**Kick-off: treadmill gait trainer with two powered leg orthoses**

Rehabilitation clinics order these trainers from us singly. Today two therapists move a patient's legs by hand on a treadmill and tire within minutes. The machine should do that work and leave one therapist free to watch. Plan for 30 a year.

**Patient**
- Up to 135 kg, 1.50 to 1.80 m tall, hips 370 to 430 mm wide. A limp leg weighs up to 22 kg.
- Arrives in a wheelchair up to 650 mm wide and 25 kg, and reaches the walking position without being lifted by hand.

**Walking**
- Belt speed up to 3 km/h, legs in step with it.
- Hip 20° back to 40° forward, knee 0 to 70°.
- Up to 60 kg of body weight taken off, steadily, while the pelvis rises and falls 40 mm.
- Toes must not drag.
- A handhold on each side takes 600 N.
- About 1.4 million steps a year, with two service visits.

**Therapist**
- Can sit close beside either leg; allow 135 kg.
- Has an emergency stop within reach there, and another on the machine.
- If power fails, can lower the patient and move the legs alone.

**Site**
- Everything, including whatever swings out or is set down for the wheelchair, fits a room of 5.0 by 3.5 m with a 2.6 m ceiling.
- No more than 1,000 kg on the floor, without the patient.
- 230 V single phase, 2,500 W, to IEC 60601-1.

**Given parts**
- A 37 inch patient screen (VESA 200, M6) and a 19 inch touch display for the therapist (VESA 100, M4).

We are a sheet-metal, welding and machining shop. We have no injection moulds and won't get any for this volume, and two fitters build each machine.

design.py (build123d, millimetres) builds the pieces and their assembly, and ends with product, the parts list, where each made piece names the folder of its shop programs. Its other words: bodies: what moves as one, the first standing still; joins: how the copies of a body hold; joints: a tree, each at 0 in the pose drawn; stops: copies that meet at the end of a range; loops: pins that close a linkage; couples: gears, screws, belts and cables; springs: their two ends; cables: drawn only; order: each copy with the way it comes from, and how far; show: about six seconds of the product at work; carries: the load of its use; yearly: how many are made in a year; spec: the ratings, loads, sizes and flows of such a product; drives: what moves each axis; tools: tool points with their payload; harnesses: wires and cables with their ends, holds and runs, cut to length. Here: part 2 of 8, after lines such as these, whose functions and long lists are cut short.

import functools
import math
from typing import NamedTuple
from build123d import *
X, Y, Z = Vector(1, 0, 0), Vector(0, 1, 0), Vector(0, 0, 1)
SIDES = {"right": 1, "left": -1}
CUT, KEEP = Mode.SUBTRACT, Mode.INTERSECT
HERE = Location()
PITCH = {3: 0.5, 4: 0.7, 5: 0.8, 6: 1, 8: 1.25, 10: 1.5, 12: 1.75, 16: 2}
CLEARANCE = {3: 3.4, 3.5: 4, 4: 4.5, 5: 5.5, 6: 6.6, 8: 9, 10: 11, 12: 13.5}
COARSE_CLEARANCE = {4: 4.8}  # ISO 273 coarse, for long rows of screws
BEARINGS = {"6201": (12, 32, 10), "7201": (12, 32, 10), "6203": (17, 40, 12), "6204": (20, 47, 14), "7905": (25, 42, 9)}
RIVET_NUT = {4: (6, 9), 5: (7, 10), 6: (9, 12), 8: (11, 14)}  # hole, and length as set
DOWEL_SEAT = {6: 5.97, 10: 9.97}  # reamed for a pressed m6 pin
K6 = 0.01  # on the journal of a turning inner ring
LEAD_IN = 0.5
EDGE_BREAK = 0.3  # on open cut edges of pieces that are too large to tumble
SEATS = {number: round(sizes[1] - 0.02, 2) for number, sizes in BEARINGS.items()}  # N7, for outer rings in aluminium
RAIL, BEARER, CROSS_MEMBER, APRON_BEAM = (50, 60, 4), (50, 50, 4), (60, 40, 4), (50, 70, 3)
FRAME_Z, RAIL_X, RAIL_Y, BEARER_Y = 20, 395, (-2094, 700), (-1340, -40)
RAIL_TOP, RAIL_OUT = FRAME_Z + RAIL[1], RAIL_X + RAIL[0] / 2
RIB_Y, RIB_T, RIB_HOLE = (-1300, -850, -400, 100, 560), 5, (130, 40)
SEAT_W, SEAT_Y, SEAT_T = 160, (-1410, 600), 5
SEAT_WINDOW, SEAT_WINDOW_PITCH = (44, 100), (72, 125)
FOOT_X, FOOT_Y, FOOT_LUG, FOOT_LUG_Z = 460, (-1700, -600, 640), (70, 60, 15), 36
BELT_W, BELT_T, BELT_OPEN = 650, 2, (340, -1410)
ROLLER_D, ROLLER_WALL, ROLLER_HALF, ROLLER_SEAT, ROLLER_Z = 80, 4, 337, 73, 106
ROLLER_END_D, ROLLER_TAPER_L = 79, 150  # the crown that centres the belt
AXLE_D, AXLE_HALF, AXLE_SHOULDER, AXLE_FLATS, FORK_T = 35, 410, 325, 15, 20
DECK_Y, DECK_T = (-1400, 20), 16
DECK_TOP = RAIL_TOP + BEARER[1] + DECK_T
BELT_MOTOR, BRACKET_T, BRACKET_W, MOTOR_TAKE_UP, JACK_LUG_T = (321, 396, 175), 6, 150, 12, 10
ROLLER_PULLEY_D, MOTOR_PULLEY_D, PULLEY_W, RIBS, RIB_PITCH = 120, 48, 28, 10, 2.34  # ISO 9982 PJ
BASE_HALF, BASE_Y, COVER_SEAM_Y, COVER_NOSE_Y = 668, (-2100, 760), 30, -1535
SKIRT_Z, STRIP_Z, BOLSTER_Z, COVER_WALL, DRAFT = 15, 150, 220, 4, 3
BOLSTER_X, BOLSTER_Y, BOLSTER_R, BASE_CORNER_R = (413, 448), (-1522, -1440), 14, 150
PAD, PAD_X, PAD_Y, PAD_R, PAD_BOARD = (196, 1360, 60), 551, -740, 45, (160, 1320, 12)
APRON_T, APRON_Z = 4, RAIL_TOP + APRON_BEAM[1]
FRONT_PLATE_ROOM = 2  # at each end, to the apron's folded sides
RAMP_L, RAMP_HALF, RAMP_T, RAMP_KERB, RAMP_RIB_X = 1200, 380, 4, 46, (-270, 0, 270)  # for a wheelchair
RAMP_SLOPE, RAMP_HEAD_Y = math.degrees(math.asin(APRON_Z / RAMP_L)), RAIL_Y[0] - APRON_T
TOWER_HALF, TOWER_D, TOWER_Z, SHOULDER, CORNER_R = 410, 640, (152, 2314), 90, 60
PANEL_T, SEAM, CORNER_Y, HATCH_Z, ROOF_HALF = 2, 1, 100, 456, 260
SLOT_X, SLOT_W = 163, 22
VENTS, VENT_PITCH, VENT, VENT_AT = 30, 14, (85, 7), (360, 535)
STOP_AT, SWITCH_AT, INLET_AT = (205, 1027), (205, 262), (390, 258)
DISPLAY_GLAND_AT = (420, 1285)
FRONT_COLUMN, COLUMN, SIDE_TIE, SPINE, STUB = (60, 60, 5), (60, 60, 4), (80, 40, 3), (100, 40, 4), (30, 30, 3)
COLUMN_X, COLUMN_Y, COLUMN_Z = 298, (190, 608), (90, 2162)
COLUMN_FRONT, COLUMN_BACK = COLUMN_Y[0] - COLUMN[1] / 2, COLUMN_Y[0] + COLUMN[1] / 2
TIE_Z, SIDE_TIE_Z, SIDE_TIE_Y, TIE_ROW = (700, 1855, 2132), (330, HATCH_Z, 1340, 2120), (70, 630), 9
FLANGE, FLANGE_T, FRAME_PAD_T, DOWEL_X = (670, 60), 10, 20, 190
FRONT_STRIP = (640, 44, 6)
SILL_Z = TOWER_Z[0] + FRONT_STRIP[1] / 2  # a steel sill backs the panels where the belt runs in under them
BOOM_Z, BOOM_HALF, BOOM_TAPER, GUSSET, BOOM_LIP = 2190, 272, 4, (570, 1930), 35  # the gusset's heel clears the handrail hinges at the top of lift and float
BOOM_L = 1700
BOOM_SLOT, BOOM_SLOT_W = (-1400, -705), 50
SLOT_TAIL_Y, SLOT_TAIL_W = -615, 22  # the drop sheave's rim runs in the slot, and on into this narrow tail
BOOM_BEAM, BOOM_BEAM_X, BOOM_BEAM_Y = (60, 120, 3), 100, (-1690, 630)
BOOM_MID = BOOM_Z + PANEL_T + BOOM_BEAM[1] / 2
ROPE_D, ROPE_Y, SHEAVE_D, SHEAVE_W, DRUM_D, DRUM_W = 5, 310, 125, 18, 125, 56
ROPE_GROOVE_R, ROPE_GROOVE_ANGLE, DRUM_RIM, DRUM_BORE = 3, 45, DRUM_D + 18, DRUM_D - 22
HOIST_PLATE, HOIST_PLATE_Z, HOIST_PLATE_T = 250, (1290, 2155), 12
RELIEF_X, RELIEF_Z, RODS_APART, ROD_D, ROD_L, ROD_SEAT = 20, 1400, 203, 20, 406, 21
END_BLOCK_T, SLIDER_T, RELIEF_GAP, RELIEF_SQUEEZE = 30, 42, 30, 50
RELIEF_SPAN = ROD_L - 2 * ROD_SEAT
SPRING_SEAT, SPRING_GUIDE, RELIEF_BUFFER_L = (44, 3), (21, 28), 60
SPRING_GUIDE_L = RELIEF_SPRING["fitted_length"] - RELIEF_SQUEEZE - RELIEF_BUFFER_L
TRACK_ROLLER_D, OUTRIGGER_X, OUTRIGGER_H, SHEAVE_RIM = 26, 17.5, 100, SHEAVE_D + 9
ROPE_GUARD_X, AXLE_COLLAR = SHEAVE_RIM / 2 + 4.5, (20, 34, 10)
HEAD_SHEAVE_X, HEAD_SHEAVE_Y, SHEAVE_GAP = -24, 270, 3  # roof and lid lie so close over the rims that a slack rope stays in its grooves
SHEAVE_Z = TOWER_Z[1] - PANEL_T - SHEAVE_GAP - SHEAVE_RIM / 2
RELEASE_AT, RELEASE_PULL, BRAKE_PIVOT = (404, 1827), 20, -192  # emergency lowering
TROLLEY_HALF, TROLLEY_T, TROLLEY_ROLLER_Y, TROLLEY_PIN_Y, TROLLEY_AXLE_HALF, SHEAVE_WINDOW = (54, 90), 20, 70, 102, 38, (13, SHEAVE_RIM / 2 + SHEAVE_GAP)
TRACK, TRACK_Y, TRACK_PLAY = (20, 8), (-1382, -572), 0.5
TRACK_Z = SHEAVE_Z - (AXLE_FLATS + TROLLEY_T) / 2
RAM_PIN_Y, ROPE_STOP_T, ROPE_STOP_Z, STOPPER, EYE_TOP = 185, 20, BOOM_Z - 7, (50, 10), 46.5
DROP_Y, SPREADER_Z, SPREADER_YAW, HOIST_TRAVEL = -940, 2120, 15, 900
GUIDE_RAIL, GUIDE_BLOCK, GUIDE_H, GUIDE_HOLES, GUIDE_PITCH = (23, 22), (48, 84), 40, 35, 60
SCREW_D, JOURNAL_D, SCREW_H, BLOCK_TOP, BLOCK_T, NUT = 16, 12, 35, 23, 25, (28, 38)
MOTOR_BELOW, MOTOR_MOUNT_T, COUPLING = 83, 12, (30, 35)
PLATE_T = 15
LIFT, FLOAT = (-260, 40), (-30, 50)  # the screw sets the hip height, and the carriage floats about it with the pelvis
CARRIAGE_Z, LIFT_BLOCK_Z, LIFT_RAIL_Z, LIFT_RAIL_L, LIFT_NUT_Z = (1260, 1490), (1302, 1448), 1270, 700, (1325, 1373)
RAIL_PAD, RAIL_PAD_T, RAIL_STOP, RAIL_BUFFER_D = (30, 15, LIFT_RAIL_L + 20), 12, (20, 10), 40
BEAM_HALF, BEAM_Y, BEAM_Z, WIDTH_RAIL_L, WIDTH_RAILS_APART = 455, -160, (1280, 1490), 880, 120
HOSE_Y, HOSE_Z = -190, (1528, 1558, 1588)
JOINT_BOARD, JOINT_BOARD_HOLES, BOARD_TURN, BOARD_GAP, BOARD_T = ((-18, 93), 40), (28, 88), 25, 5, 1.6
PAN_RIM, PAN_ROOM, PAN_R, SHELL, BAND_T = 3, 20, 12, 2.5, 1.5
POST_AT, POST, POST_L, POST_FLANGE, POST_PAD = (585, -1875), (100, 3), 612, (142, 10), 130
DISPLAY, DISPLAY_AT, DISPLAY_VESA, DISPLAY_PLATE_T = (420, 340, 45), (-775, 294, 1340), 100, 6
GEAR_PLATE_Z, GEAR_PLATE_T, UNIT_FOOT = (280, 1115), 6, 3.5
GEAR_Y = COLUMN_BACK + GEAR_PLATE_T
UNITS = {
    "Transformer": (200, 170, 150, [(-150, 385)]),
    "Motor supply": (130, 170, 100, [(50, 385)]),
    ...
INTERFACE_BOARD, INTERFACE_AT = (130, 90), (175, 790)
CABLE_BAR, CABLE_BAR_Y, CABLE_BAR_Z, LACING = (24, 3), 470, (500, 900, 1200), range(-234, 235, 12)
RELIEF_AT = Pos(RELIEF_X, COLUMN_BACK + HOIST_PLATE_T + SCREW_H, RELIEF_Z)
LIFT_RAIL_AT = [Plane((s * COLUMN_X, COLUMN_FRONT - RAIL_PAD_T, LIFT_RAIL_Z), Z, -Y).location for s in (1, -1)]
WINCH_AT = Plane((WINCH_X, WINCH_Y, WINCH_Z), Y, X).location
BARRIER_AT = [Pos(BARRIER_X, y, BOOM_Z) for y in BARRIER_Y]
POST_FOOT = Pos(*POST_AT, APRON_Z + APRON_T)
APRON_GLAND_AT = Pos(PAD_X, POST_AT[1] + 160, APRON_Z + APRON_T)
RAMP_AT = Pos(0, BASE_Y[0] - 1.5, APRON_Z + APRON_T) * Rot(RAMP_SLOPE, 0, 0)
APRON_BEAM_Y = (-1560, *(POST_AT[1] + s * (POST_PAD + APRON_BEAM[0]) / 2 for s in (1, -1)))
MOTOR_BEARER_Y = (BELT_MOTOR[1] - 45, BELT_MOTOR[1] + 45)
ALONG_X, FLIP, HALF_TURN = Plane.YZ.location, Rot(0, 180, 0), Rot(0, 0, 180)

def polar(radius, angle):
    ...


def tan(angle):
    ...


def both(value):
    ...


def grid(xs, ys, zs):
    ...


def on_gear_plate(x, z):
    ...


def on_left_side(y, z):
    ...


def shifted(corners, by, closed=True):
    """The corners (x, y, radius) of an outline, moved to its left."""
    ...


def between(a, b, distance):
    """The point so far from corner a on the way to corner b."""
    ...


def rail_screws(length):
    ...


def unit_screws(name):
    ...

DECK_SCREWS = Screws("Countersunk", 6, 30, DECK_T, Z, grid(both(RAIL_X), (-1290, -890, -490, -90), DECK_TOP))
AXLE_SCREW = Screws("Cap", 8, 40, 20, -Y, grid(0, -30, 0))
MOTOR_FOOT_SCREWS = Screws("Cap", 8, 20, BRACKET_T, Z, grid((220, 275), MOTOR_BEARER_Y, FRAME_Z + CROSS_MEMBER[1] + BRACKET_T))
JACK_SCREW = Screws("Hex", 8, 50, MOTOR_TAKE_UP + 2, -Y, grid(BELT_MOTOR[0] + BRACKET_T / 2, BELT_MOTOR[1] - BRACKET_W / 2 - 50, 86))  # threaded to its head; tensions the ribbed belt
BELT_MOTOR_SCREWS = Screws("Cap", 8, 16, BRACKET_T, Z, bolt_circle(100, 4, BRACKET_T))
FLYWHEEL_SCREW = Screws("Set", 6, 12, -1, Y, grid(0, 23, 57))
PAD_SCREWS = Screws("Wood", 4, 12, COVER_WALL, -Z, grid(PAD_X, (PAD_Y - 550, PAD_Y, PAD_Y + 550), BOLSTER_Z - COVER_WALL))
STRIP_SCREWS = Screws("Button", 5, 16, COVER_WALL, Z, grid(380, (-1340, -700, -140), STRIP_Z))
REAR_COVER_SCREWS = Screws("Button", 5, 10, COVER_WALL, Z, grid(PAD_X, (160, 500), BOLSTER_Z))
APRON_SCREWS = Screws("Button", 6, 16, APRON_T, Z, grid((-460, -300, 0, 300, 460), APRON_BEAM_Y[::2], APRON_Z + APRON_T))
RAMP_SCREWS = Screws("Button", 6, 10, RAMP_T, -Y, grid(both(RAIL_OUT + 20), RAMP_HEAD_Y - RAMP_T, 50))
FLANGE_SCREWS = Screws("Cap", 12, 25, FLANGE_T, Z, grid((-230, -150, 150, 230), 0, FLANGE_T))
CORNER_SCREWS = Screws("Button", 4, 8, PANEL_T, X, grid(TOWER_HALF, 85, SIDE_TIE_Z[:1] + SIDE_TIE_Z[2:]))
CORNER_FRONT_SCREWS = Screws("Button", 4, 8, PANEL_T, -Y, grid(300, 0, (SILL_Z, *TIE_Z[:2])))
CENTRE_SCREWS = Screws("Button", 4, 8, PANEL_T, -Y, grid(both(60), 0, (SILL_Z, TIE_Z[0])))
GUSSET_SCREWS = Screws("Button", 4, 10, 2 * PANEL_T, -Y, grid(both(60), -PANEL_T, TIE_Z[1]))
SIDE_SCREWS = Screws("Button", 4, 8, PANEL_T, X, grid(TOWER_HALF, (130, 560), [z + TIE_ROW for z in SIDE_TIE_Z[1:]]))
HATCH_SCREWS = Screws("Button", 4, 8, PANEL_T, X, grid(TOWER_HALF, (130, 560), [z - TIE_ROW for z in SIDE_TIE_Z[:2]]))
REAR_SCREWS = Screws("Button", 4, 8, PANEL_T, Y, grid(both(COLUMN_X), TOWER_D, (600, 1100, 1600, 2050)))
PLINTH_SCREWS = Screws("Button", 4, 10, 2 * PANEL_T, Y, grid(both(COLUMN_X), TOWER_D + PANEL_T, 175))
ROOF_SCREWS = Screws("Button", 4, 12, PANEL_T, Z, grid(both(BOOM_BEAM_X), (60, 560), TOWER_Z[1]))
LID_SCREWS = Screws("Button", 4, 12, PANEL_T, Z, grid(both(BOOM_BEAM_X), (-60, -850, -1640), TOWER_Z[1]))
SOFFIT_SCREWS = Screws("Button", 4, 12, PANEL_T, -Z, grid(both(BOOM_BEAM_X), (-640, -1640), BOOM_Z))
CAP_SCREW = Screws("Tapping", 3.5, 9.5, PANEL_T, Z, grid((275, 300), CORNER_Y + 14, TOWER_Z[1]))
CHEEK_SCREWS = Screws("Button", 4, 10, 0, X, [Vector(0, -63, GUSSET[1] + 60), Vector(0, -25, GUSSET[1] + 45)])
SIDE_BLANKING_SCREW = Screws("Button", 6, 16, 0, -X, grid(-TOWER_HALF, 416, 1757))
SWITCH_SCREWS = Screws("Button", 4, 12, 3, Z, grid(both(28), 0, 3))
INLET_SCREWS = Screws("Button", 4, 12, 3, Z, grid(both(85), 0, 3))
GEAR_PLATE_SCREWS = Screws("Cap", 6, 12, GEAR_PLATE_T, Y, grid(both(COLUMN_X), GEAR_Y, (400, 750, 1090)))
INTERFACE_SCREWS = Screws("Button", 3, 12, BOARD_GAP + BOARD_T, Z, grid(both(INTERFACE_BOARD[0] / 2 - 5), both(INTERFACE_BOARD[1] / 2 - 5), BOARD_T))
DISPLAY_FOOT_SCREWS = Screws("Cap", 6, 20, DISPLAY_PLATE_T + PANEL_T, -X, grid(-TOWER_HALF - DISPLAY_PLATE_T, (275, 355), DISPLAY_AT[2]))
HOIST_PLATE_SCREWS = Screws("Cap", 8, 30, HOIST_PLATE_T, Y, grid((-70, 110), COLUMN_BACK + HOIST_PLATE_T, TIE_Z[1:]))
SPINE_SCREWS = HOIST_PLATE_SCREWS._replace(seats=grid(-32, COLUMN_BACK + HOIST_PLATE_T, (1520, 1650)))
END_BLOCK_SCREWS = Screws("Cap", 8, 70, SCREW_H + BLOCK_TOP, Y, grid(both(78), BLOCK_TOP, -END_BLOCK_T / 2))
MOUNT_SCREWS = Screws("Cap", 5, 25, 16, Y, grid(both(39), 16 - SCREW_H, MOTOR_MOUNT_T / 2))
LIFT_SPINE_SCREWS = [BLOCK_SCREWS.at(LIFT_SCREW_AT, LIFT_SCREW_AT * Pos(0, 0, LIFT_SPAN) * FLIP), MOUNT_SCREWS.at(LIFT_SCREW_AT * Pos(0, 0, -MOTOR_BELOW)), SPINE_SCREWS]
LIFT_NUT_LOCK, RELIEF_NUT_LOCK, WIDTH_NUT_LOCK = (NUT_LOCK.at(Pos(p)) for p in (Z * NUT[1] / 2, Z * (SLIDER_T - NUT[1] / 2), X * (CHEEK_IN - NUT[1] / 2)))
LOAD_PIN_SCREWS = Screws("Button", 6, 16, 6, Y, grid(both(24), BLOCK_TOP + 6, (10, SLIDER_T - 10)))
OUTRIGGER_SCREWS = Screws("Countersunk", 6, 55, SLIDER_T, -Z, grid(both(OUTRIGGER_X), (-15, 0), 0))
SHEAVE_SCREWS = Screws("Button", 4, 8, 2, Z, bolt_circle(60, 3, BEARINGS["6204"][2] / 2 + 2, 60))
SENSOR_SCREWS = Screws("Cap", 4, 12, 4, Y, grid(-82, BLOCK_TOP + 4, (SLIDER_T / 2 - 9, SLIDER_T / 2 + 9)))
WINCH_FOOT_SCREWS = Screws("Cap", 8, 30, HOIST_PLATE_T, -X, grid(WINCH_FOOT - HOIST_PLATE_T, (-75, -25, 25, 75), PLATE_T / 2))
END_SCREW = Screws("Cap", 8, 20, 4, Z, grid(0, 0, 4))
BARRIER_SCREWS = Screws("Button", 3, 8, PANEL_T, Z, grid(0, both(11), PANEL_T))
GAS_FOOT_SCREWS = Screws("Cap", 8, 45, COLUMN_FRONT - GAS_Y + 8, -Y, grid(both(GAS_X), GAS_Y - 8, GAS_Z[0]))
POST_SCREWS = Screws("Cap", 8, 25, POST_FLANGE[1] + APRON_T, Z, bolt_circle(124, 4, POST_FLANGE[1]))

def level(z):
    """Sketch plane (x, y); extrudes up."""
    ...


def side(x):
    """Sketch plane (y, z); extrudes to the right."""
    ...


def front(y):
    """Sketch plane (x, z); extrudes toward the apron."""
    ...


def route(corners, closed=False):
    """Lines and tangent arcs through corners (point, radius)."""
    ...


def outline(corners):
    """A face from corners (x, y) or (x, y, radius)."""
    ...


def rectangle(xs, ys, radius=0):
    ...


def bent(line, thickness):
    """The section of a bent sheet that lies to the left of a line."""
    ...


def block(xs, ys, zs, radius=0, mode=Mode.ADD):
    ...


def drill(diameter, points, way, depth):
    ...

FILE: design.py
def countersink(diameter, points, way):
    add([Solid.make_cone(diameter / 2, 0.5, diameter / 2 - 0.5, Plane(Vector(point), z_dir=way)) for point in points], mode=CUT)


def seat(diameter, points, way, depth):
    """A reamed or bored hole with its lead-in."""
    drill(diameter, points, way, depth)
    add([Solid.make_cone(diameter / 2 + LEAD_IN, diameter / 2 - LEAD_IN, 2 * LEAD_IN, Plane(Vector(point), z_dir=way)) for point in points], mode=CUT)


def bearing_seat(number, point, way):
    seat(SEATS[number], [point], way, BEARINGS[number][2])


def clear(screws, place=HERE, series=CLEARANCE):
    """Clearance holes for screws, in a piece that stands at `place`."""
    screws = screws.at(place.inverse())
    drill(series[screws.d], screws.seats, -screws.out, screws.grip + 0.5)
    if screws.head in ("Countersunk", "Wood"):
        countersink(2.25 * screws.d if screws.head == "Countersunk" else 2 * screws.d, screws.seats, -screws.out)


def tap(screws, place=HERE, through=0):
    """Tapped holes for screws: through a wall so thick, or blind with the tap drill's run-out."""
    screws = screws.at(place.inverse())
    mouths, reach = [point - screws.out * screws.grip for point in screws.seats], screws.length - screws.grip
    if screws.head in ("Tapping", "Wood"):
        drill(round(0.76 * screws.d, 1), mouths, -screws.out, through or reach + 1)
    elif through:
        drill(screws.d, mouths, -screws.out, through + 0.5)
    else:
        drill(screws.d, mouths, -screws.out, reach + 2 * PITCH[screws.d])
        drill(round(screws.d - PITCH[screws.d] + 0.01, 1), mouths, -screws.out, reach + 4 * PITCH[screws.d])


def rivet_holes(screws, wall, place=HERE):
    """Holes for the rivet nuts that take screws in a wall too thin to tap."""
    screws = screws.at(place.inverse())
    drill(RIVET_NUT[screws.d][0], [point - screws.out * screws.grip for point in screws.seats], -screws.out, wall + 0.5)


def turned(profile):
    """A body of revolution about z from corners (diameter, z) or (diameter, z, chamfer)."""
    points, corners = [(c[0] / 2, c[1]) for c in profile], []
    for k, corner in enumerate(profile):
        corners += [between(points[k], points[j % len(points)], corner[2]) for j in (k - 1, k + 1)] if corner[2:] else [points[k]]
    revolve(Plane.XZ * outline(corners), Axis.Z)


def ring(inner, outer, zs):
    turned([(inner, zs[0]), (outer, zs[0]), (outer, zs[1]), (inner, zs[1])])


def box_tube(section, plane, length):
    width, height, wall = section
    extrude(plane * rectangle(both(width / 2), both(height / 2), 1.5 * wall), length)
    extrude(plane * rectangle(both(width / 2 - wall), both(height / 2 - wall), 0.5 * wall), length, mode=CUT)


def bent_tube(corners, diameter, wall=0, closed=False):
    path = route(corners, closed)
    start = Plane(path @ 0, z_dir=path % 0)
    sweep(Face(Wire.make_circle(diameter / 2, start), [Wire.make_circle(diameter / 2 - wall, start)] if wall else []), path)


def hexagon(across, zs, mode=Mode.ADD):
    extrude(level(zs[0]) * outline([polar(across / math.sqrt(3), 60 * k) for k in range(6)]), zs[1] - zs[0], mode=mode)


def break_edges(sheet, size, form=chamfer):
    """Breaks a sheet's cut edges on both faces; 0 leaves it as cut. Bend reliefs, and round holes under a head or fitting, stay square."""
    owners, skin = {}, list(sheet.faces().sort_by(SortBy.AREA)[-2:])
    for face in sheet.faces():
        for edge in face.edges():
            owners.setdefault(edge, []).append(face)
    for face in skin:  # on round the bends
        for edge in face.edges():
            skin += [other for other in owners[edge] if other not in skin and other.normal_at(edge @ 0.5).dot(face.normal_at(edge @ 0.5)) > 0.999]
    if size:
        form([edge for edge, pair in owners.items() if edge.length > 15 and not edge.is_closed and sum(face in skin for face in pair) == 1], size)


def handed(s):
    """The left-hand piece is the mirror image of the right-hand one."""
    if s < 0:
        mirror(about=Plane.YZ, mode=Mode.REPLACE)


def span(pair):
    return pair[1] - pair[0]


# ---- Base frame: MIG-welded steel

def make_side_rail():
    with BuildPart() as rail:
        box_tube(RAIL, front(0), span(RAIL_Y))
    return rail.part


def make_deck_bearer():
    with BuildPart() as bearer:
        box_tube(BEARER, front(0), span(BEARER_Y))
        rivet_holes(DECK_SCREWS, BEARER[2], Pos(RAIL_X, BEARER_Y[1], RAIL_TOP + BEARER[1] / 2))
    return bearer.part


def make_cross_member(motor=False):
    half = RAIL_X - RAIL[0] / 2
    with BuildPart() as member:
        box_tube(CROSS_MEMBER, side(-half), 2 * half)
        drill(6, [(0, 0, CROSS_MEMBER[1] / 2)], -Z, 5)  # vent
        if motor:
            rivet_holes(MOTOR_FOOT_SCREWS, CROSS_MEMBER[2], Pos(0, MOTOR_BEARER_Y[0], FRAME_Z + CROSS_MEMBER[1] / 2))
    return member.part


KEY_WAY_D = 18


def make_apron_beam():
    half, place = BASE_HALF - 15, Pos(0, APRON_BEAM_Y[0], APRON_Z - APRON_BEAM[1] / 2)
    with BuildPart() as beam:
        box_tube(APRON_BEAM, side(-half), 2 * half)
        rivet_holes(APRON_SCREWS, APRON_BEAM[2], place)
        drill(KEY_WAY_D, grid(both(RAIL_X), -APRON_BEAM[0] / 2, ROLLER_Z - place.position.Z), Y, APRON_BEAM[0])  # way to the take-up screws
        drill(25, grid(PAD_X, -APRON_BEAM[0] / 2, 0), Y, APRON_BEAM[0])  # screen cable
    return beam.part


def make_front_plate(edge_break=EDGE_BREAK):
    with BuildPart() as plate:
        with BuildSketch(front(0)):
            add(rectangle(both(BASE_HALF - APRON_T - FRONT_PLATE_ROOM), (0, APRON_Z - SKIRT_Z), 5))
            with Locations(*grid(both(RAIL_X), ROLLER_Z - SKIRT_Z, 0)):  # a long key sets the belt's tracking from here
                Circle(KEY_WAY_D / 2, mode=CUT)
        extrude(amount=APRON_T)
        tap(RAMP_SCREWS, Pos(0, RAIL_Y[0], SKIRT_Z), APRON_T)
        break_edges(plate, edge_break)
    return plate.part


def make_post_pad():
    with BuildPart() as pad:
        with BuildSketch():
            RectangleRounded(POST_PAD, POST_PAD, 3)
        extrude(amount=-12)
        tap(POST_SCREWS, Pos(0, 0, -APRON_T), 12)
    return pad.part


def make_seat_rib():
    top, inner, outer = BOLSTER_Z - COVER_WALL - SEAT_T, PAD_X - SEAT_W / 2 - RAIL_OUT, PAD_X + SEAT_W / 2 - RAIL_OUT
    with BuildPart() as rib:
        with BuildSketch(front(RIB_T / 2)):
            add(outline([(0, FRAME_Z + 8), (inner + 40, FRAME_Z + 8, 20), (outer, 100, 20), (outer, top), (inner, top), (0, DECK_TOP - 24)]))
            with Locations((PAD_X - RAIL_OUT, RIB_HOLE[0])):
                Circle(RIB_HOLE[1], mode=CUT)
        extrude(amount=RIB_T)
    return rib.part


def make_seat_plate():
    place = Pos(PAD_X, 0, BOLSTER_Z - COVER_WALL)
    with BuildPart() as plate:
        with BuildSketch():
            add(rectangle(both(SEAT_W / 2), SEAT_Y, 10))
            with Locations(*[(0, (a + b) / 2) for a, b in zip(RIB_Y, RIB_Y[1:])]), GridLocations(*SEAT_WINDOW_PITCH, 2, 3):
                RectangleRounded(*SEAT_WINDOW, 10, mode=CUT)
        extrude(amount=-SEAT_T)
        tap(REAR_COVER_SCREWS, place, SEAT_T)
    return plate.part


def make_foot_lug():
    length, width, thickness = FOOT_LUG
    with BuildPart() as lug:
        with BuildSketch():
            add(rectangle((RAIL_OUT - FOOT_X, RAIL_OUT - FOOT_X + length), both(width / 2), 2))
        extrude(amount=thickness)
        Hole(8)  # M16
    return lug.part


def make_jack_lug():
    screw, rail = JACK_SCREW.seats[0], RAIL_X - RAIL[0] / 2
    with BuildPart() as lug:
        with BuildSketch(front(screw.Y + JACK_SCREW.grip + JACK_LUG_T)):
            add(outline([(rail, FRAME_Z + 10), (rail, screw.Z + 12, 5), (screw.X - 12, screw.Z + 12, 10), (screw.X - 12, screw.Z - 12, 10)]))
        extrude(amount=JACK_LUG_T)
        tap(JACK_SCREW, through=JACK_LUG_T)
    return lug.part


def make_axle_fork():
    gap, low, high = AXLE_FLATS / 2 + 0.2, RAIL_TOP - ROLLER_Z, 24
    with BuildPart() as fork:
        with BuildSketch(side(-FORK_T / 2)):
            add(outline([(-30, low), (28, low), (28, -gap, 2), (-10, -gap), (-10, gap), (28, gap, 2), (28, high, 4), (-30, high, 4)]))
        extrude(amount=FORK_T)
        clear(AXLE_SCREW)
    return fork.part


def make_frame_pad(edge_break=EDGE_BREAK):
    with BuildPart() as pad:
        with BuildSketch():
            RectangleRounded(*FLANGE, 4)
        extrude(amount=-FRAME_PAD_T)
        tap(FLANGE_SCREWS, through=FRAME_PAD_T)
        drill(DOWEL_SEAT[10], [(DOWEL_X, 0, 0)], -Z, FRAME_PAD_T)
        break_edges(pad, edge_break)
    return pad.part


def make_frame_flange():
    with BuildPart() as flange:
        with BuildSketch():
            RectangleRounded(*FLANGE, 4)
        extrude(amount=FLANGE_T)
        clear(FLANGE_SCREWS)
        seat(10.3, [(DOWEL_X, 0, 0)], Z, FLANGE_T)
    return flange.part


# ---- Treadmill

def make_deck():
    with BuildPart() as deck:
        with BuildSketch():
            add(rectangle(both(RAIL_X + 15), DECK_Y))
        extrude(amount=-DECK_T)
        clear(DECK_SCREWS, Pos(0, 0, DECK_TOP))
        for s in SIDES.values():
            tap(STRIP_SCREWS.sided(s), Pos(0, 0, DECK_TOP), DECK_T)
    return deck.part


def make_roller_tube():
    bore, end = ROLLER_D - 2 * ROLLER_WALL, ROLLER_HALF
    half = [(ROLLER_D, end - ROLLER_TAPER_L), (ROLLER_END_D, end), (ROLLER_SEAT, end, LEAD_IN), (ROLLER_SEAT, end - 25), (bore, end - 25)]
    with BuildPart() as tube:
        turned(half + [(d, -z, *edge) for d, z, *edge in half[::-1]])
    return tube.part


HUB_PROFILE = [(SEATS["6204"], AXLE_SHOULDER - ROLLER_HALF), (40, AXLE_SHOULDER - ROLLER_HALF), (40, -22), (ROLLER_SEAT + 0.06, -22, 1), (ROLLER_SEAT + 0.06, 0)]


def rib_grooves(diameter, middle):
    """The 40 degree grooves of a PJ pulley."""
    centres = [middle + (k - (RIBS - 1) / 2) * RIB_PITCH for k in range(RIBS)]
    half = 0.25 + 2 * tan(20)
    return [corner for z in centres for corner in ((diameter, z - half), (diameter - 4, z - 0.25), (diameter - 4, z + 0.25), (diameter, z + half))]


def make_roller_hub():
    with BuildPart() as hub:
        turned(HUB_PROFILE + [(ROLLER_END_D - 1, 0), (ROLLER_END_D - 1, 2), (SEATS["6204"], 2, LEAD_IN)])
    return hub.part


def make_roller_pulley():
    with BuildPart() as pulley:
        turned(HUB_PROFILE + [(ROLLER_PULLEY_D, 0, 1), *rib_grooves(ROLLER_PULLEY_D, 2 + PULLEY_W / 2), (ROLLER_PULLEY_D, 2 + PULLEY_W, 1), (60, 2 + PULLEY_W, 1), (60, 2), (SEATS["6204"], 2, LEAD_IN)])
    return pulley.part


def make_roller_axle():
    half = [(AXLE_D, AXLE_SHOULDER - 3, 1), (25, AXLE_SHOULDER - 3), (25, AXLE_SHOULDER), (20 + K6, AXLE_SHOULDER), (20 + K6, AXLE_SHOULDER + 16), (19.6, AXLE_SHOULDER + 17), (19.6, AXLE_HALF, 1), (0, AXLE_HALF)]
    with BuildPart() as axle:
        turned(half + [(d, -z, *edge) for d, z, *edge in half[::-1]])
        with Locations(*grid(0, both(AXLE_FLATS / 2 + 5), both(AXLE_HALF - 10))):
            Box(30, 10, 2 * (AXLE_HALF - 10 - RAIL_X + FORK_T / 2 + 0.3), mode=CUT)
        drill(8, grid(-10, 0, both(RAIL_X)), X, 20)  # M8
    return axle.part


def make_motor_bracket():
    foot = FRAME_Z + CROSS_MEMBER[1] - BELT_MOTOR[2]
    with BuildPart() as bracket:
        with BuildSketch(front(BRACKET_W / 2)):
            add(bent([(-125, foot), (BRACKET_T, foot, BRACKET_T + 8), (BRACKET_T, 65)], BRACKET_T))
        extrude(amount=BRACKET_W)
        drill(70.5, [(0, 0, 0)], X, BRACKET_T)
        clear(BELT_MOTOR_SCREWS.at(ALONG_X))
        with BuildSketch(level(foot)):  # slots to tension the ribbed belt
            with Locations(*[(p.X - BELT_MOTOR[0], p.Y - BELT_MOTOR[1]) for p in MOTOR_FOOT_SCREWS.seats]):
                SlotCenterToCenter(2 * MOTOR_TAKE_UP, CLEARANCE[8], rotation=90)
        extrude(amount=BRACKET_T, mode=CUT)
    return bracket.part


FLYWHEEL_BORE, FLYWHEEL_L, FLYWHEEL_KEYWAY = 22.03, 63, (6.04, 13.8)  # DIN 6885 key 6 x 6


def make_flywheel():
    with BuildPart() as wheel:
        turned([(FLYWHEEL_BORE, 0, LEAD_IN), (MOTOR_PULLEY_D, 0, 1), *rib_grooves(MOTOR_PULLEY_D, PULLEY_W / 2), (MOTOR_PULLEY_D, 30), (138, 30, 1), (138, 51, 1), (48, 51), (48, FLYWHEEL_L, 1), (FLYWHEEL_BORE, FLYWHEEL_L, LEAD_IN)])
        block((0, FLYWHEEL_KEYWAY[1]), both(FLYWHEEL_KEYWAY[0] / 2), (0, FLYWHEEL_L), mode=CUT)
        tap(FLYWHEEL_SCREW, through=14)
    return wheel.part


# ---- Base covers, pads and apron

@functools.cache
def base_form(inset=0, low=SKIRT_Z):
    """The right side of the base, from end to end: a step at deck level and the raised bolster on it."""
    plan = [(BELT_OPEN[0] - 40, COVER_NOSE_Y - 200, 20), (BASE_HALF, COVER_NOSE_Y - 200, 20), (BASE_HALF, BASE_Y[1], BASE_CORNER_R), (BELT_OPEN[0] - 40, BASE_Y[1], 20)]
    floor = level(low) * outline([c if c[2] > 50 else c[:2] for c in shifted(plan, inset - (SKIRT_Z - low) * tan(DRAFT))])
    rise = BOLSTER_Z - STRIP_Z
    with BuildPart() as bolster:
        extrude(floor, BOLSTER_Z - inset - low, taper=DRAFT)
        split(bisect_by=Plane((BOLSTER_X[0], 0, STRIP_Z), z_dir=(rise, 0, -span(BOLSTER_X))).offset(inset))
        split(bisect_by=Plane((0, BOLSTER_Y[0], STRIP_Z), z_dir=(0, rise, -span(BOLSTER_Y))).offset(inset))
        fillet([e for e in bolster.edges() if e.center().Z > low + 1], BOLSTER_R - inset)
    with BuildPart() as form:
        extrude(floor, STRIP_Z - inset - low, taper=DRAFT)
        fillet(form.edges().group_by(Axis.Z)[-1], 10 - inset)
        add(bolster.part)
    return form.part


SIDE_COVER_PLAN = ((BELT_OPEN[0], BASE_HALF + 20), (COVER_NOSE_Y, COVER_SEAM_Y))
REAR_COVER_PLAN = ((TOWER_HALF + SEAM, BASE_HALF + 20), (COVER_SEAM_Y + SEAM, BASE_Y[1] + 20))


def make_side_cover(s):
    with BuildPart() as cover:
        add(base_form())
        add(base_form(COVER_WALL, 0), mode=CUT)
        block(*SIDE_COVER_PLAN, (0, BOLSTER_Z + 1), mode=KEEP)
        clear(STRIP_SCREWS)
        clear(PAD_SCREWS)
        handed(s)
    return cover.part


def make_rear_cover(s):
    with BuildPart() as cover:
        add(base_form())
        add(base_form(COVER_WALL, 0), mode=CUT)
        block(*REAR_COVER_PLAN, (0, BOLSTER_Z + 1), mode=KEEP)
        clear(REAR_COVER_SCREWS)
        handed(s)
    return cover.part


def make_pad_board():
    with BuildPart() as board:
        with BuildSketch():
            RectangleRounded(*PAD_BOARD[:2], PAD_R - 15)
        extrude(amount=PAD_BOARD[2])
        tap(PAD_SCREWS, Pos(PAD_X, PAD_Y, BOLSTER_Z), PAD_BOARD[2])
    return board.part


def make_side_pad():
    """Integral-skin polyurethane foam."""
    with BuildPart() as pad:
        with BuildSketch():
            RectangleRounded(*PAD[:2], PAD_R)
        extrude(amount=PAD[2], taper=2)
        fillet(pad.edges().group_by(Axis.Z)[-1], 12)
        with BuildSketch():
            RectangleRounded(PAD_BOARD[0] + 1.5, PAD_BOARD[1] + 1.5, PAD_R - 15)
        extrude(amount=PAD_BOARD[2], taper=2, mode=CUT)
    return pad.part


def make_apron(edge_break=EDGE_BREAK):
    top, bend = APRON_Z + APRON_T, 2 * APRON_T
    with BuildPart() as apron:
        with BuildSketch(front(COVER_NOSE_Y - SEAM)):
            add(bent([(BASE_HALF, SKIRT_Z), (BASE_HALF, top, bend), (-BASE_HALF, top, bend), (-BASE_HALF, SKIRT_Z)], APRON_T))
        extrude(amount=COVER_NOSE_Y - SEAM - BASE_Y[0])
        block(both(BELT_OPEN[0] - SEAM), (COVER_NOSE_Y - SEAM, BELT_OPEN[1]), (APRON_Z, top))  # tongue over the idler
        clear(APRON_SCREWS)
        clear(POST_SCREWS.at(POST_FOOT))
        drill(20.4, [APRON_GLAND_AT.position], -Z, APRON_T)
        break_edges(apron, edge_break)
    return apron.part


def make_ramp_tread(edge_break=EDGE_BREAK):
    with BuildPart() as tread:
        with BuildSketch(front(0)):
            add(bent([(-RAMP_HALF, RAMP_KERB), (-RAMP_HALF, -RAMP_T, 2 * RAMP_T), (RAMP_HALF, -RAMP_T, 2 * RAMP_T), (RAMP_HALF, RAMP_KERB)], RAMP_T))
        extrude(amount=RAMP_L)
        break_edges(tread, edge_break)
    return tread.part


def make_ramp_rib():
    under, head = (RAMP_AT * Pos(0, 0, -RAMP_T)).position, RAMP_HEAD_Y - RAMP_T
    ends = (head - RAMP_L + 90, head)
    with BuildPart() as rib:
        with BuildSketch(side(-RAMP_T / 2)):
            add(outline([(y, 0) for y in ends] + [(y, under.Z + (y - under.Y) * tan(RAMP_SLOPE)) for y in ends[::-1]]))
        extrude(amount=RAMP_T)
    return rib.part


def make_ramp_head(edge_break=EDGE_BREAK):
    ear = RAMP_SCREWS.seats[1]
    half = [(ear.X + 15, 0, 5), (ear.X + 15, ear.Z + 25, 5), (RAMP_HALF, ear.Z + 25, 5), (RAMP_HALF, APRON_Z - 5, 5)]
    with BuildPart() as plate:
        with BuildSketch(front(RAMP_HEAD_Y)):
            add(outline(half + [(-x, z, r) for x, z, r in half[::-1]]))
        extrude(amount=RAMP_T)
        clear(RAMP_SCREWS)
        break_edges(plate, edge_break)
    return plate.part


def make_rear_plinth(edge_break=EDGE_BREAK):
    with BuildPart() as plinth:
        with BuildSketch(side(-TOWER_HALF)):
            add(bent([(BASE_Y[1] - 4, SKIRT_Z), (BASE_Y[1] - 4, STRIP_Z, 2 * PANEL_T), (TOWER_D + PANEL_T, STRIP_Z, PANEL_T), (TOWER_D + PANEL_T, STRIP_Z + 40)], PANEL_T))
        extrude(amount=2 * TOWER_HALF)
        clear(PLINTH_SCREWS)
        break_edges(plinth, edge_break)
    return plinth.part


# ---- Tower and boom frames: MIG-welded steel

def make_front_column():
    place = Pos(COLUMN_X, COLUMN_Y[0], COLUMN_Z[0])
    with BuildPart() as column:
        box_tube(FRONT_COLUMN, level(0), span(COLUMN_Z))
        rail = rail_screws(LIFT_RAIL_L).at(place.inverse() * LIFT_RAIL_AT[0])
        drill(9, rail.seats, Y, rail.grip + RAIL_PAD_T + FRONT_COLUMN[2] + 0.5)  # room for the tap behind the rail pad
        tap(GEAR_PLATE_SCREWS, place, FRONT_COLUMN[2])
    return column.part


def make_rail_pad():
    """Seat and datum shoulder of both pads are milled in one set-up, after the tower is welded."""
    width, height, length = RAIL_PAD
    edge = -GUIDE_RAIL[0] / 2 - 1
    with BuildPart() as pad:
        block(both(length / 2), (edge, edge + width), (-RAIL_PAD_T, height - RAIL_PAD_T))
        block(both(length), (edge - 1, GUIDE_RAIL[0] / 2), (0, height), mode=CUT)
        tap(rail_screws(LIFT_RAIL_L), through=RAIL_PAD_T)
    return pad.part


def make_rear_column():
    place = Pos(COLUMN_X, COLUMN_Y[1], COLUMN_Z[0])
    with BuildPart() as column:
        box_tube(COLUMN, level(0), span(COLUMN_Z))
        tap(REAR_SCREWS, place, COLUMN[2])
        tap(PLINTH_SCREWS, place, COLUMN[2])
    return column.part

def make_cross_tie():
    half = COLUMN_X - COLUMN[0] / 2
    with BuildPart() as tie:
        box_tube(COLUMN, side(-half), 2 * half)
        rivet_holes(GAS_FOOT_SCREWS, COLUMN[2], Pos(0, COLUMN_Y[0], TIE_Z[0]))
        rivet_holes(HOIST_PLATE_SCREWS, COLUMN[2], Pos(0, COLUMN_Y[0], TIE_Z[1]))
    return tie.part


def make_side_tie():
    place = Pos(TOWER_HALF - PANEL_T - SIDE_TIE[0] / 2, SIDE_TIE_Y[1], 0)
    with BuildPart() as tie:
        box_tube(SIDE_TIE, front(0), span(SIDE_TIE_Y))
        for screws, z in ((SIDE_SCREWS, HATCH_Z), (HATCH_SCREWS, HATCH_Z), (CORNER_SCREWS, SIDE_TIE_Z[0])):
            tap(screws, place * Pos(0, 0, z), SIDE_TIE[2])
        rivet_holes(DISPLAY_FOOT_SCREWS.sided(-1), SIDE_TIE[2], place * Pos(0, 0, DISPLAY_AT[2]))
    return tie.part


def make_lift_spine():
    place = Pos(0, COLUMN_BACK - SPINE[1] / 2, TIE_Z[0] + COLUMN[1] / 2)
    with BuildPart() as spine:
        box_tube(SPINE, level(0), span(TIE_Z) - COLUMN[1])
        for screws in LIFT_SPINE_SCREWS:
            rivet_holes(screws, SPINE[2], place)
    return spine.part


def make_panel_stub():
    with BuildPart() as stub:
        box_tube(STUB, front(0), COLUMN_FRONT - PANEL_T - FRONT_STRIP[2])
        drill(5, [(0, -70, -STUB[1] / 2)], Z, 4)  # vent
    return stub.part


def make_sill_tube():
    half = COLUMN_X - STUB[0] / 2
    with BuildPart() as sill:
        box_tube(STUB, side(-half), 2 * half)
        drill(8, grid([p.X for p in CENTRE_SCREWS.seats[::2]], -STUB[0] / 2, 0), Y, 4)  # vents, and room for the screws' tips
    return sill.part


def make_front_strip():
    with BuildPart() as strip:
        with BuildSketch(front(FRONT_STRIP[2])):
            RectangleRounded(*FRONT_STRIP[:2], 4)
        extrude(amount=FRONT_STRIP[2])
        for screws in (CENTRE_SCREWS, CORNER_FRONT_SCREWS, CORNER_FRONT_SCREWS.sided(-1)):
            tap(screws, Pos(0, PANEL_T, TIE_Z[0]), FRONT_STRIP[2])
    return strip.part


def make_cable_bar():
    (height, t), x = CABLE_BAR, COLUMN_X - COLUMN[0] / 2
    with BuildPart() as bar:
        with BuildSketch():
            add(bent([(-x, COLUMN_Y[1]), (-x, CABLE_BAR_Y, 2 * t), (x, CABLE_BAR_Y, 2 * t), (x, COLUMN_Y[1])], t))
        extrude(amount=height / 2, both=True)
        with BuildSketch(front(CABLE_BAR_Y + t)):  # ties go round the bridges between these slots
            with GridLocations(LACING.step, 0, len(LACING) + 1, 1):
                SlotOverall(10, 5, rotation=90)
        extrude(amount=t, mode=CUT)
    return bar.part


SHEAVE_Y = (HEAD_SHEAVE_Y, DROP_Y + SHEAVE_D / 2)
BOOM_AXLES = ((SHEAVE_Y[0], SHEAVE_Z), (RAM_PIN_Y, TRACK_Z))  # head sheave and trolley drive


def make_boom_beam():
    place = Pos(BOOM_BEAM_X, 0, BOOM_MID)
    with BuildPart() as beam:
        box_tube(BOOM_BEAM, front(BOOM_BEAM_Y[1]), span(BOOM_BEAM_Y))
        for screws in (ROOF_SCREWS, LID_SCREWS, SOFFIT_SCREWS):
            rivet_holes(screws, BOOM_BEAM[2], place)
        drill(20.5, [(-BOOM_BEAM[0] / 2, y, z - BOOM_MID) for y, z in BOOM_AXLES], X, BOOM_BEAM[0])
    return beam.part


def make_trolley_track():
    with BuildPart() as track:
        block(both(TRACK[0] / 2), TRACK_Y, (0, TRACK[1]))
    return track.part


def boom_half(y):
    return BOOM_HALF + y * tan(BOOM_TAPER)


def make_boom_web():
    inner, ys = BOOM_BEAM_X + BOOM_BEAM[0] / 2, (-20, 30 - BOOM_L)
    with BuildPart() as web:
        with BuildSketch(level(-1.5)):
            add(outline([(0, ys[0]), (0, ys[1])] + [(boom_half(y) - inner - PANEL_T / math.cos(math.radians(BOOM_TAPER)), y) for y in ys[::-1]]))
            for y in range(-150, -1400, -200):
                with Locations(((boom_half(y) - inner) / 2, y)):
                    Circle(round((boom_half(y) - inner) * 0.3), mode=CUT)
        extrude(amount=3)
    return web.part


# ---- Tower and boom skin

def make_boom_cheek(s, edge_break=EDGE_BREAK):
    """Lies in x = 0; its lips are folded in along the soffit and the gusset."""
    bend, knee, heel, nose = 2 * PANEL_T, (-GUSSET[0], BOOM_Z), (-SEAM, GUSSET[1]), (-BOOM_L, BOOM_Z)
    edge = shifted([nose, knee, between(heel, knee, 3)], bend, False)
    with BuildPart() as cheek:
        with BuildSketch(side(-PANEL_T)):
            add(outline(edge + [(edge[2][0], TOWER_Z[1] - PANEL_T), (-BOOM_L, TOWER_Z[1] - PANEL_T, 4)]))
        extrude(amount=PANEL_T)
        for a, b in ((edge[0], between(edge[1], edge[0], 12)), (between(edge[1], edge[2], 12), between(edge[2], edge[1], 6))):
            way = Vector(0, b[0] - a[0], b[1] - a[1])
            with BuildSketch(Plane((0, *a), -X, way)):
                add(bent([(0, 1), (0, -bend, bend), (BOOM_LIP, -bend)], PANEL_T))
            extrude(amount=way.length)
        rivet_holes(CHEEK_SCREWS, PANEL_T)
        handed(s)
        break_edges(cheek, edge_break)
    return cheek.part


def make_boom_soffit(edge_break=EDGE_BREAK):
    edge, wide, narrow = lambda y: boom_half(y) - BOOM_LIP - 3, BOOM_SLOT_W / 2, SLOT_TAIL_W / 2
    slot = [(wide, BOOM_SLOT[0], 10), (wide, BOOM_SLOT[1] - 15, 40), (narrow, BOOM_SLOT[1] + 15, 40), (narrow, SLOT_TAIL_Y, 10)]
    with BuildPart() as soffit:
        with BuildSketch(side(-BOOM_HALF)):
            add(bent([(3 - BOOM_L, BOOM_Z), (-GUSSET[0], BOOM_Z, PANEL_T), (-PANEL_T, GUSSET[1], PANEL_T), (-PANEL_T, TIE_Z[1] - 10)], PANEL_T))
        extrude(amount=2 * BOOM_HALF)
        with BuildSketch(level(TIE_Z[1] - 20)):
            add(outline([(edge(1), 1), (-edge(1), 1), (-edge(-BOOM_L), -BOOM_L), (edge(-BOOM_L), -BOOM_L)]))
            add(outline(slot + [(-x, y, r) for x, y, r in slot[::-1]]), mode=CUT)
        extrude(amount=500, mode=KEEP)
        clear(SOFFIT_SCREWS)
        clear(BARRIER_SCREWS.at(*BARRIER_AT))
        drill(9, [BARRIER_AT[0].position], Z, PANEL_T)
        clear(GUSSET_SCREWS)
        break_edges(soffit, edge_break, fillet)
    return soffit.part


def make_boom_lid(edge_break=EDGE_BREAK):
    nose = -BOOM_L - PANEL_T
    with BuildPart() as lid:
        with BuildSketch(side(-BOOM_HALF)):
            add(bent([(-SEAM, TOWER_Z[1]), (nose, TOWER_Z[1], 2 * PANEL_T), (nose, BOOM_Z)], PANEL_T))
        extrude(amount=2 * BOOM_HALF)
        with BuildSketch(level(BOOM_Z)):
            add(outline([(s * boom_half(y), y) for s, y in ((1, 0), (-1, 0), (-1, nose - 1), (1, nose - 1))]))
        extrude(amount=200, mode=KEEP)
        clear(LID_SCREWS)
        break_edges(lid, edge_break, fillet)
    return lid.part


def make_slot_liner():
    """Rubber lips that close the boom's slot beside the rope stop and the drop sheave."""
    with BuildPart() as liner:
        with BuildSketch():
            add(rectangle(both(BOOM_SLOT_W / 2 + 13), (BOOM_SLOT[0] - 15, BOOM_SLOT[1] + 15), 5))
            add(rectangle(both(SLOT_TAIL_W / 2), (BOOM_SLOT[0], SLOT_TAIL_Y), 2), mode=CUT)
        extrude(amount=2)
    return liner.part


def make_corner_panel(s, edge_break=EDGE_BREAK):
    with BuildPart() as panel:
        with BuildSketch(level(TOWER_Z[0])):
            add(bent([(SLOT_X + SLOT_W / 2, 0), (TOWER_HALF, 0, CORNER_R), (TOWER_HALF, CORNER_Y)], PANEL_T))
        extrude(amount=span(TOWER_Z) - SHOULDER)
        clear(CORNER_SCREWS)
        clear(CORNER_FRONT_SCREWS)
        handed(s)
        break_edges(panel, edge_break)
    return panel.part


def make_centre_panel(edge_break=EDGE_BREAK):
    with BuildPart() as panel:
        with BuildSketch(front(PANEL_T)):
            add(rectangle(both(SLOT_X - SLOT_W / 2), (TOWER_Z[0], GUSSET[1] + 10), 2))
        extrude(amount=PANEL_T)
        clear(CENTRE_SCREWS)
        clear(GUSSET_SCREWS)
        break_edges(panel, edge_break)
    return panel.part


SLOT_STRIP_Z = {"lower": (SILL_Z + 25, TIE_Z[0] - 25), "middle": (TIE_Z[0] + 25, BEAM_Z[0] + LIFT[0] + FLOAT[0] - 30), "upper": (HOSE_Z[-1] + LIFT[1] + FLOAT[1] + 20, TIE_Z[1] - 25)}


def make_slot_strip(which):
    """Closes the lift's slot beyond the carriage's travel."""
    with BuildPart() as strip:
        with BuildSketch(front(2)):
            add(rectangle(both(SLOT_W / 2 + 14), (0, span(SLOT_STRIP_Z[which])), 2))
        extrude(amount=2)
    return strip.part


SHOULDER_LINE = [(TOWER_HALF, TOWER_Z[1] - SHOULDER), (TOWER_HALF - SHOULDER, TOWER_Z[1])]


def make_side_panel(s, edge_break=EDGE_BREAK):
    with BuildPart() as panel:
        with BuildSketch(front(TOWER_D - PANEL_T - 0.5)):
            add(bent([(TOWER_HALF, HATCH_Z + SEAM), *((*c, 2 * PANEL_T) for c in SHOULDER_LINE), (ROOF_HALF + SEAM, TOWER_Z[1])], PANEL_T))
        extrude(amount=TOWER_D - PANEL_T - 0.5 - CORNER_Y - SEAM)
        clear(SIDE_SCREWS)
        clear(CAP_SCREW)
        with BuildSketch(side(TOWER_HALF)):
            if s > 0:
                with Locations(VENT_AT), GridLocations(VENT_PITCH, 0, VENTS, 1):
                    SlotOverall(*VENT, rotation=90)
            else:
                with Locations(STOP_AT):
                    Circle(22.4 / 2)  # IEC 60947-5-1 cut-out
                with Locations(DISPLAY_GLAND_AT, RELEASE_AT):
                    Circle(20.4 / 2)
        extrude(amount=-PANEL_T, mode=CUT)
        handed(s)
        if s < 0:
            clear(DISPLAY_FOOT_SCREWS)
            rivet_holes(SIDE_BLANKING_SCREW, PANEL_T)
        break_edges(panel, edge_break)
    return panel.part


def make_hatch(s, edge_break=EDGE_BREAK):
    with BuildPart() as hatch:
        with BuildSketch(side(TOWER_HALF - PANEL_T)):
            add(rectangle((CORNER_Y + SEAM, TOWER_D - PANEL_T - 0.5), (TOWER_Z[0], HATCH_Z - SEAM), 2))
        extrude(amount=PANEL_T)
        clear(HATCH_SCREWS)
        handed(s)
        if s < 0:
            with BuildSketch(side(-TOWER_HALF)):
                with Locations(SWITCH_AT):
                    Circle(21.5)
                with Locations(INLET_AT):
                    RectangleRounded(151, 51, 2)
            extrude(amount=PANEL_T, mode=CUT)
            rivet_holes(SWITCH_SCREWS.at(on_left_side(*SWITCH_AT)), PANEL_T)
            rivet_holes(INLET_SCREWS.at(on_left_side(*INLET_AT)), PANEL_T)
        break_edges(hatch, edge_break)
    return hatch.part


def make_rear_panel(edge_break=EDGE_BREAK):
    half = [(TOWER_HALF, TOWER_Z[0], 2)] + [(*c, 4) for c in SHOULDER_LINE]
    with BuildPart() as panel:
        with BuildSketch(front(TOWER_D)):
            add(outline(half + [(-x, z, r) for x, z, r in half[::-1]]))
            with Locations((0, 1950)), GridLocations(VENT_PITCH, 0, VENTS, 1):
                SlotOverall(*VENT, rotation=90, mode=CUT)
        extrude(amount=PANEL_T)
        clear(REAR_SCREWS, series=COARSE_CLEARANCE)
        clear(PLINTH_SCREWS, series=COARSE_CLEARANCE)
        break_edges(panel, edge_break)
    return panel.part


def make_roof_panel(edge_break=EDGE_BREAK):
    with BuildPart() as roof:
        with BuildSketch(level(TOWER_Z[1])):
            add(rectangle(both(ROOF_HALF), (0, TOWER_D - PANEL_T - 0.5), 2))
        extrude(amount=-PANEL_T)
        clear(ROOF_SCREWS)
        break_edges(roof, edge_break)
    return roof.part


def shoulder_form(inset):
    low = TOWER_Z[1] - SHOULDER
    with BuildPart() as form:
        with BuildSketch(level(low + 0.5 - inset)):
            add(outline([(ROOF_HALF + SEAM - inset, inset), (TOWER_HALF - inset, inset, CORNER_R - inset), (TOWER_HALF - inset, CORNER_Y + inset), (ROOF_HALF + SEAM - inset, CORNER_Y + inset)]))
        extrude(amount=SHOULDER - 0.5)
        split(bisect_by=Plane((TOWER_HALF, 0, low), z_dir=(-1, 0, -1)).offset(inset))
    return form.part


def make_shoulder_cap(s):
    under = TOWER_Z[1] - PANEL_T
    with BuildPart() as cap:
        add(shoulder_form(0))
        add(shoulder_form(SHELL), mode=CUT)
        block((ROOF_HALF + 5, ROOF_HALF + 50), (CORNER_Y - 15, CORNER_Y + 24), (under - 9, under), 3)
        tap(CAP_SCREW, through=9)
        handed(s)
    return cap.part


def make_gear_plate():
    with BuildPart() as plate:
        with BuildSketch(front(GEAR_Y)):
            add(rectangle(both(COLUMN_X + 20), GEAR_PLATE_Z, 8))
        extrude(amount=GEAR_PLATE_T)
        clear(GEAR_PLATE_SCREWS)
        for name, (*_, places) in UNITS.items():
            tap(unit_screws(name).at(*(on_gear_plate(*p) for p in places)), through=GEAR_PLATE_T)
        tap(INTERFACE_SCREWS.at(on_gear_plate(*INTERFACE_AT) * Pos(0, 0, BOARD_GAP)), through=GEAR_PLATE_T)
    return plate.part


def make_interface_board():
    with BuildPart() as board:
        with BuildSketch():
            RectangleRounded(*INTERFACE_BOARD, 3)
        extrude(amount=BOARD_T)
        drill(3.2, INTERFACE_SCREWS.seats, -Z, BOARD_T)
    return board.part


# ---- Hoist and relief unit

ROD_X = both(RODS_APART / 2)
BUSH_SEAT = 32.04  # LM20UU, set in retaining compound


def make_hoist_plate():
    with BuildPart() as plate:
        with BuildSketch(front(-SCREW_H)):
            add(rectangle(both(HOIST_PLATE / 2), [z - RELIEF_Z for z in HOIST_PLATE_Z], 10))
        extrude(amount=HOIST_PLATE_T)
        clear(HOIST_PLATE_SCREWS, RELIEF_AT)
        clear(SPINE_SCREWS, RELIEF_AT)
        clear(WINCH_FOOT_SCREWS.at(WINCH_AT), RELIEF_AT)
        tap(END_BLOCK_SCREWS.at(HERE, Pos(0, 0, RELIEF_SPAN) * FLIP), through=HOIST_PLATE_T)
        tap(MOUNT_SCREWS.at(Pos(0, 0, -MOTOR_BELOW)), through=HOIST_PLATE_T)
    return plate.part


def make_relief_end_block():
    with BuildPart() as end:
        with BuildSketch():
            add(rectangle(both(HOIST_PLATE / 2 - 2), (-SCREW_H, BLOCK_TOP), 2))
        extrude(amount=-END_BLOCK_T)
        bearing_seat("6201", (0, 0, 0), -Z)
        drill(25, [(0, 0, 0)], -Z, END_BLOCK_T)
        seat(ROD_D + 0.02, grid(ROD_X, 0, 0), -Z, ROD_SEAT)
        clear(END_BLOCK_SCREWS)
    return end.part


def make_relief_slider(driven):
    """The driven slider holds the ball nut, the other one the moving sheave."""
    with BuildPart() as slider:
        with BuildSketch():
            RectangleRounded(HOIST_PLATE - 2, 2 * BLOCK_TOP, 12)
        extrude(amount=SLIDER_T)
        seat(BUSH_SEAT, grid(ROD_X, 0, SLIDER_T), -Z, SLIDER_T)
        drill(20, [(0, 0, 0)], Z, SLIDER_T)
        tap(SENSOR_SCREWS)
        if driven:
            seat(NUT[0], [(0, 0, SLIDER_T)], -Z, NUT[1])
            tap(RELIEF_NUT_LOCK, through=14)
        else:
            tap(LOAD_PIN_SCREWS)
            clear(OUTRIGGER_SCREWS)
            drill(DOWEL_SEAT[6], grid(both(ROPE_GUARD_X), BLOCK_TOP, SLIDER_T / 2), -Y, 13)
    return slider.part


TRACK_ROLLER_Y = TRACK_ROLLER_D / 2 - SCREW_H


def make_outrigger():
    """Its roller runs on the hoist plate, and takes the moment of the overhung sheave off the linear bushes."""
    front_y, top = 2 - SCREW_H, OUTRIGGER_H + 13
    with BuildPart() as arm:
        with BuildSketch(side(-PLATE_T / 2)):
            add(outline([(front_y, 0, 2), (BLOCK_TOP, 0, 2), (BLOCK_TOP, 25, 20), (TRACK_ROLLER_Y + 12, top, 8), (front_y, top, 8)]))
        extrude(amount=PLATE_T)
        drill(10, [(PLATE_T / 2, TRACK_ROLLER_Y, OUTRIGGER_H)], -X, PLATE_T)
        tap(OUTRIGGER_SCREWS, Pos(OUTRIGGER_X, 0, SLIDER_T))
    return arm.part


def make_guide_rod():
    with BuildPart() as rod:
        turned([(0, 0), (ROD_D, 0, 1), (ROD_D, ROD_L, 1), (0, ROD_L)])
    return rod.part


def make_spring_guide():
    with BuildPart() as guide:
        ring(*SPRING_GUIDE, (0, SPRING_GUIDE_L))
    return guide.part


def make_spring_seat():
    """Bridges the linear bush, so that spring and stop bear on the slider."""
    with BuildPart() as washer:
        with BuildSketch():
            Circle(SPRING_SEAT[0] / 2)
            Circle(SPRING_GUIDE[0] / 2, mode=CUT)
        extrude(amount=SPRING_SEAT[1])
    return washer.part


def make_spring(sizes):
    with BuildPart() as spring:
        ring(sizes["outer"] - 2 * sizes["wire"], sizes["outer"], (0, sizes["fitted_length"]))
    return spring.part


def make_sheave():
    half, root, width, flank = SHEAVE_W / 2, SHEAVE_D - ROPE_D, BEARINGS["6204"][2], ROPE_GROOVE_ANGLE / 2
    apex = root / 2 + ROPE_GROOVE_R - ROPE_GROOVE_R / math.sin(math.radians(flank))
    with BuildPart() as sheave:
        turned([(40, -half), (SHEAVE_RIM, -half, 1), (SHEAVE_RIM, width / 2, 1), (SEATS["6204"], width / 2, LEAD_IN), (SEATS["6204"], -width / 2), (40, -width / 2)])
        with BuildSketch(Plane.XZ):
            with Locations((apex, 0)):
                add(outline([(0, 0, ROPE_GROOVE_R), polar(20, -flank), polar(20, flank)]))
        revolve(axis=Axis.Z, mode=CUT)
        tap(SHEAVE_SCREWS)
    return sheave.part


def make_keeper(inner, outer, screws):
    """A screwed-on ring that shuts a bearing or a ball nut in its seat."""
    with BuildPart() as keeper:
        with BuildSketch(level(screws.seats[0].Z)):
            Circle(outer / 2)
            Circle(inner / 2, mode=CUT)
        extrude(amount=-screws.out.Z * screws.grip)
        clear(screws)
    return keeper.part


SHEAVE_AXLE_HALF = BOOM_BEAM_X + BOOM_BEAM[0] / 2


def make_sheave_axle():
    d = BEARINGS["6204"][0]  # ground h6 bar with a soft core; a slip fit, for the inner ring stands still
    with BuildPart() as axle:
        turned([(0, -SHEAVE_AXLE_HALF), (d, -SHEAVE_AXLE_HALF, 1), (d, SHEAVE_AXLE_HALF, 1), (0, SHEAVE_AXLE_HALF)])
        for end in (HERE, FLIP):
            tap(END_SCREW.at(end * Pos(0, 0, SHEAVE_AXLE_HALF)))
    return axle.part


SHEAVE_SPACER_L = SHEAVE_WINDOW[0] - BEARINGS["6204"][2] / 2 - 0.3


def make_sheave_spacer():
    with BuildPart() as spacer:
        ring(21, 25, (0, SHEAVE_SPACER_L))
    return spacer.part


def make_axle_collar():
    bore, outer, width = AXLE_COLLAR
    with BuildPart() as collar:
        ring(bore, outer, (0, width))
        block((0, outer), both(0.8), (0, width), mode=CUT)
    return collar.part


TROLLEY_HUB_AT = Pos(0, 0, SHEAVE_Z - TRACK_Z) * ALONG_X
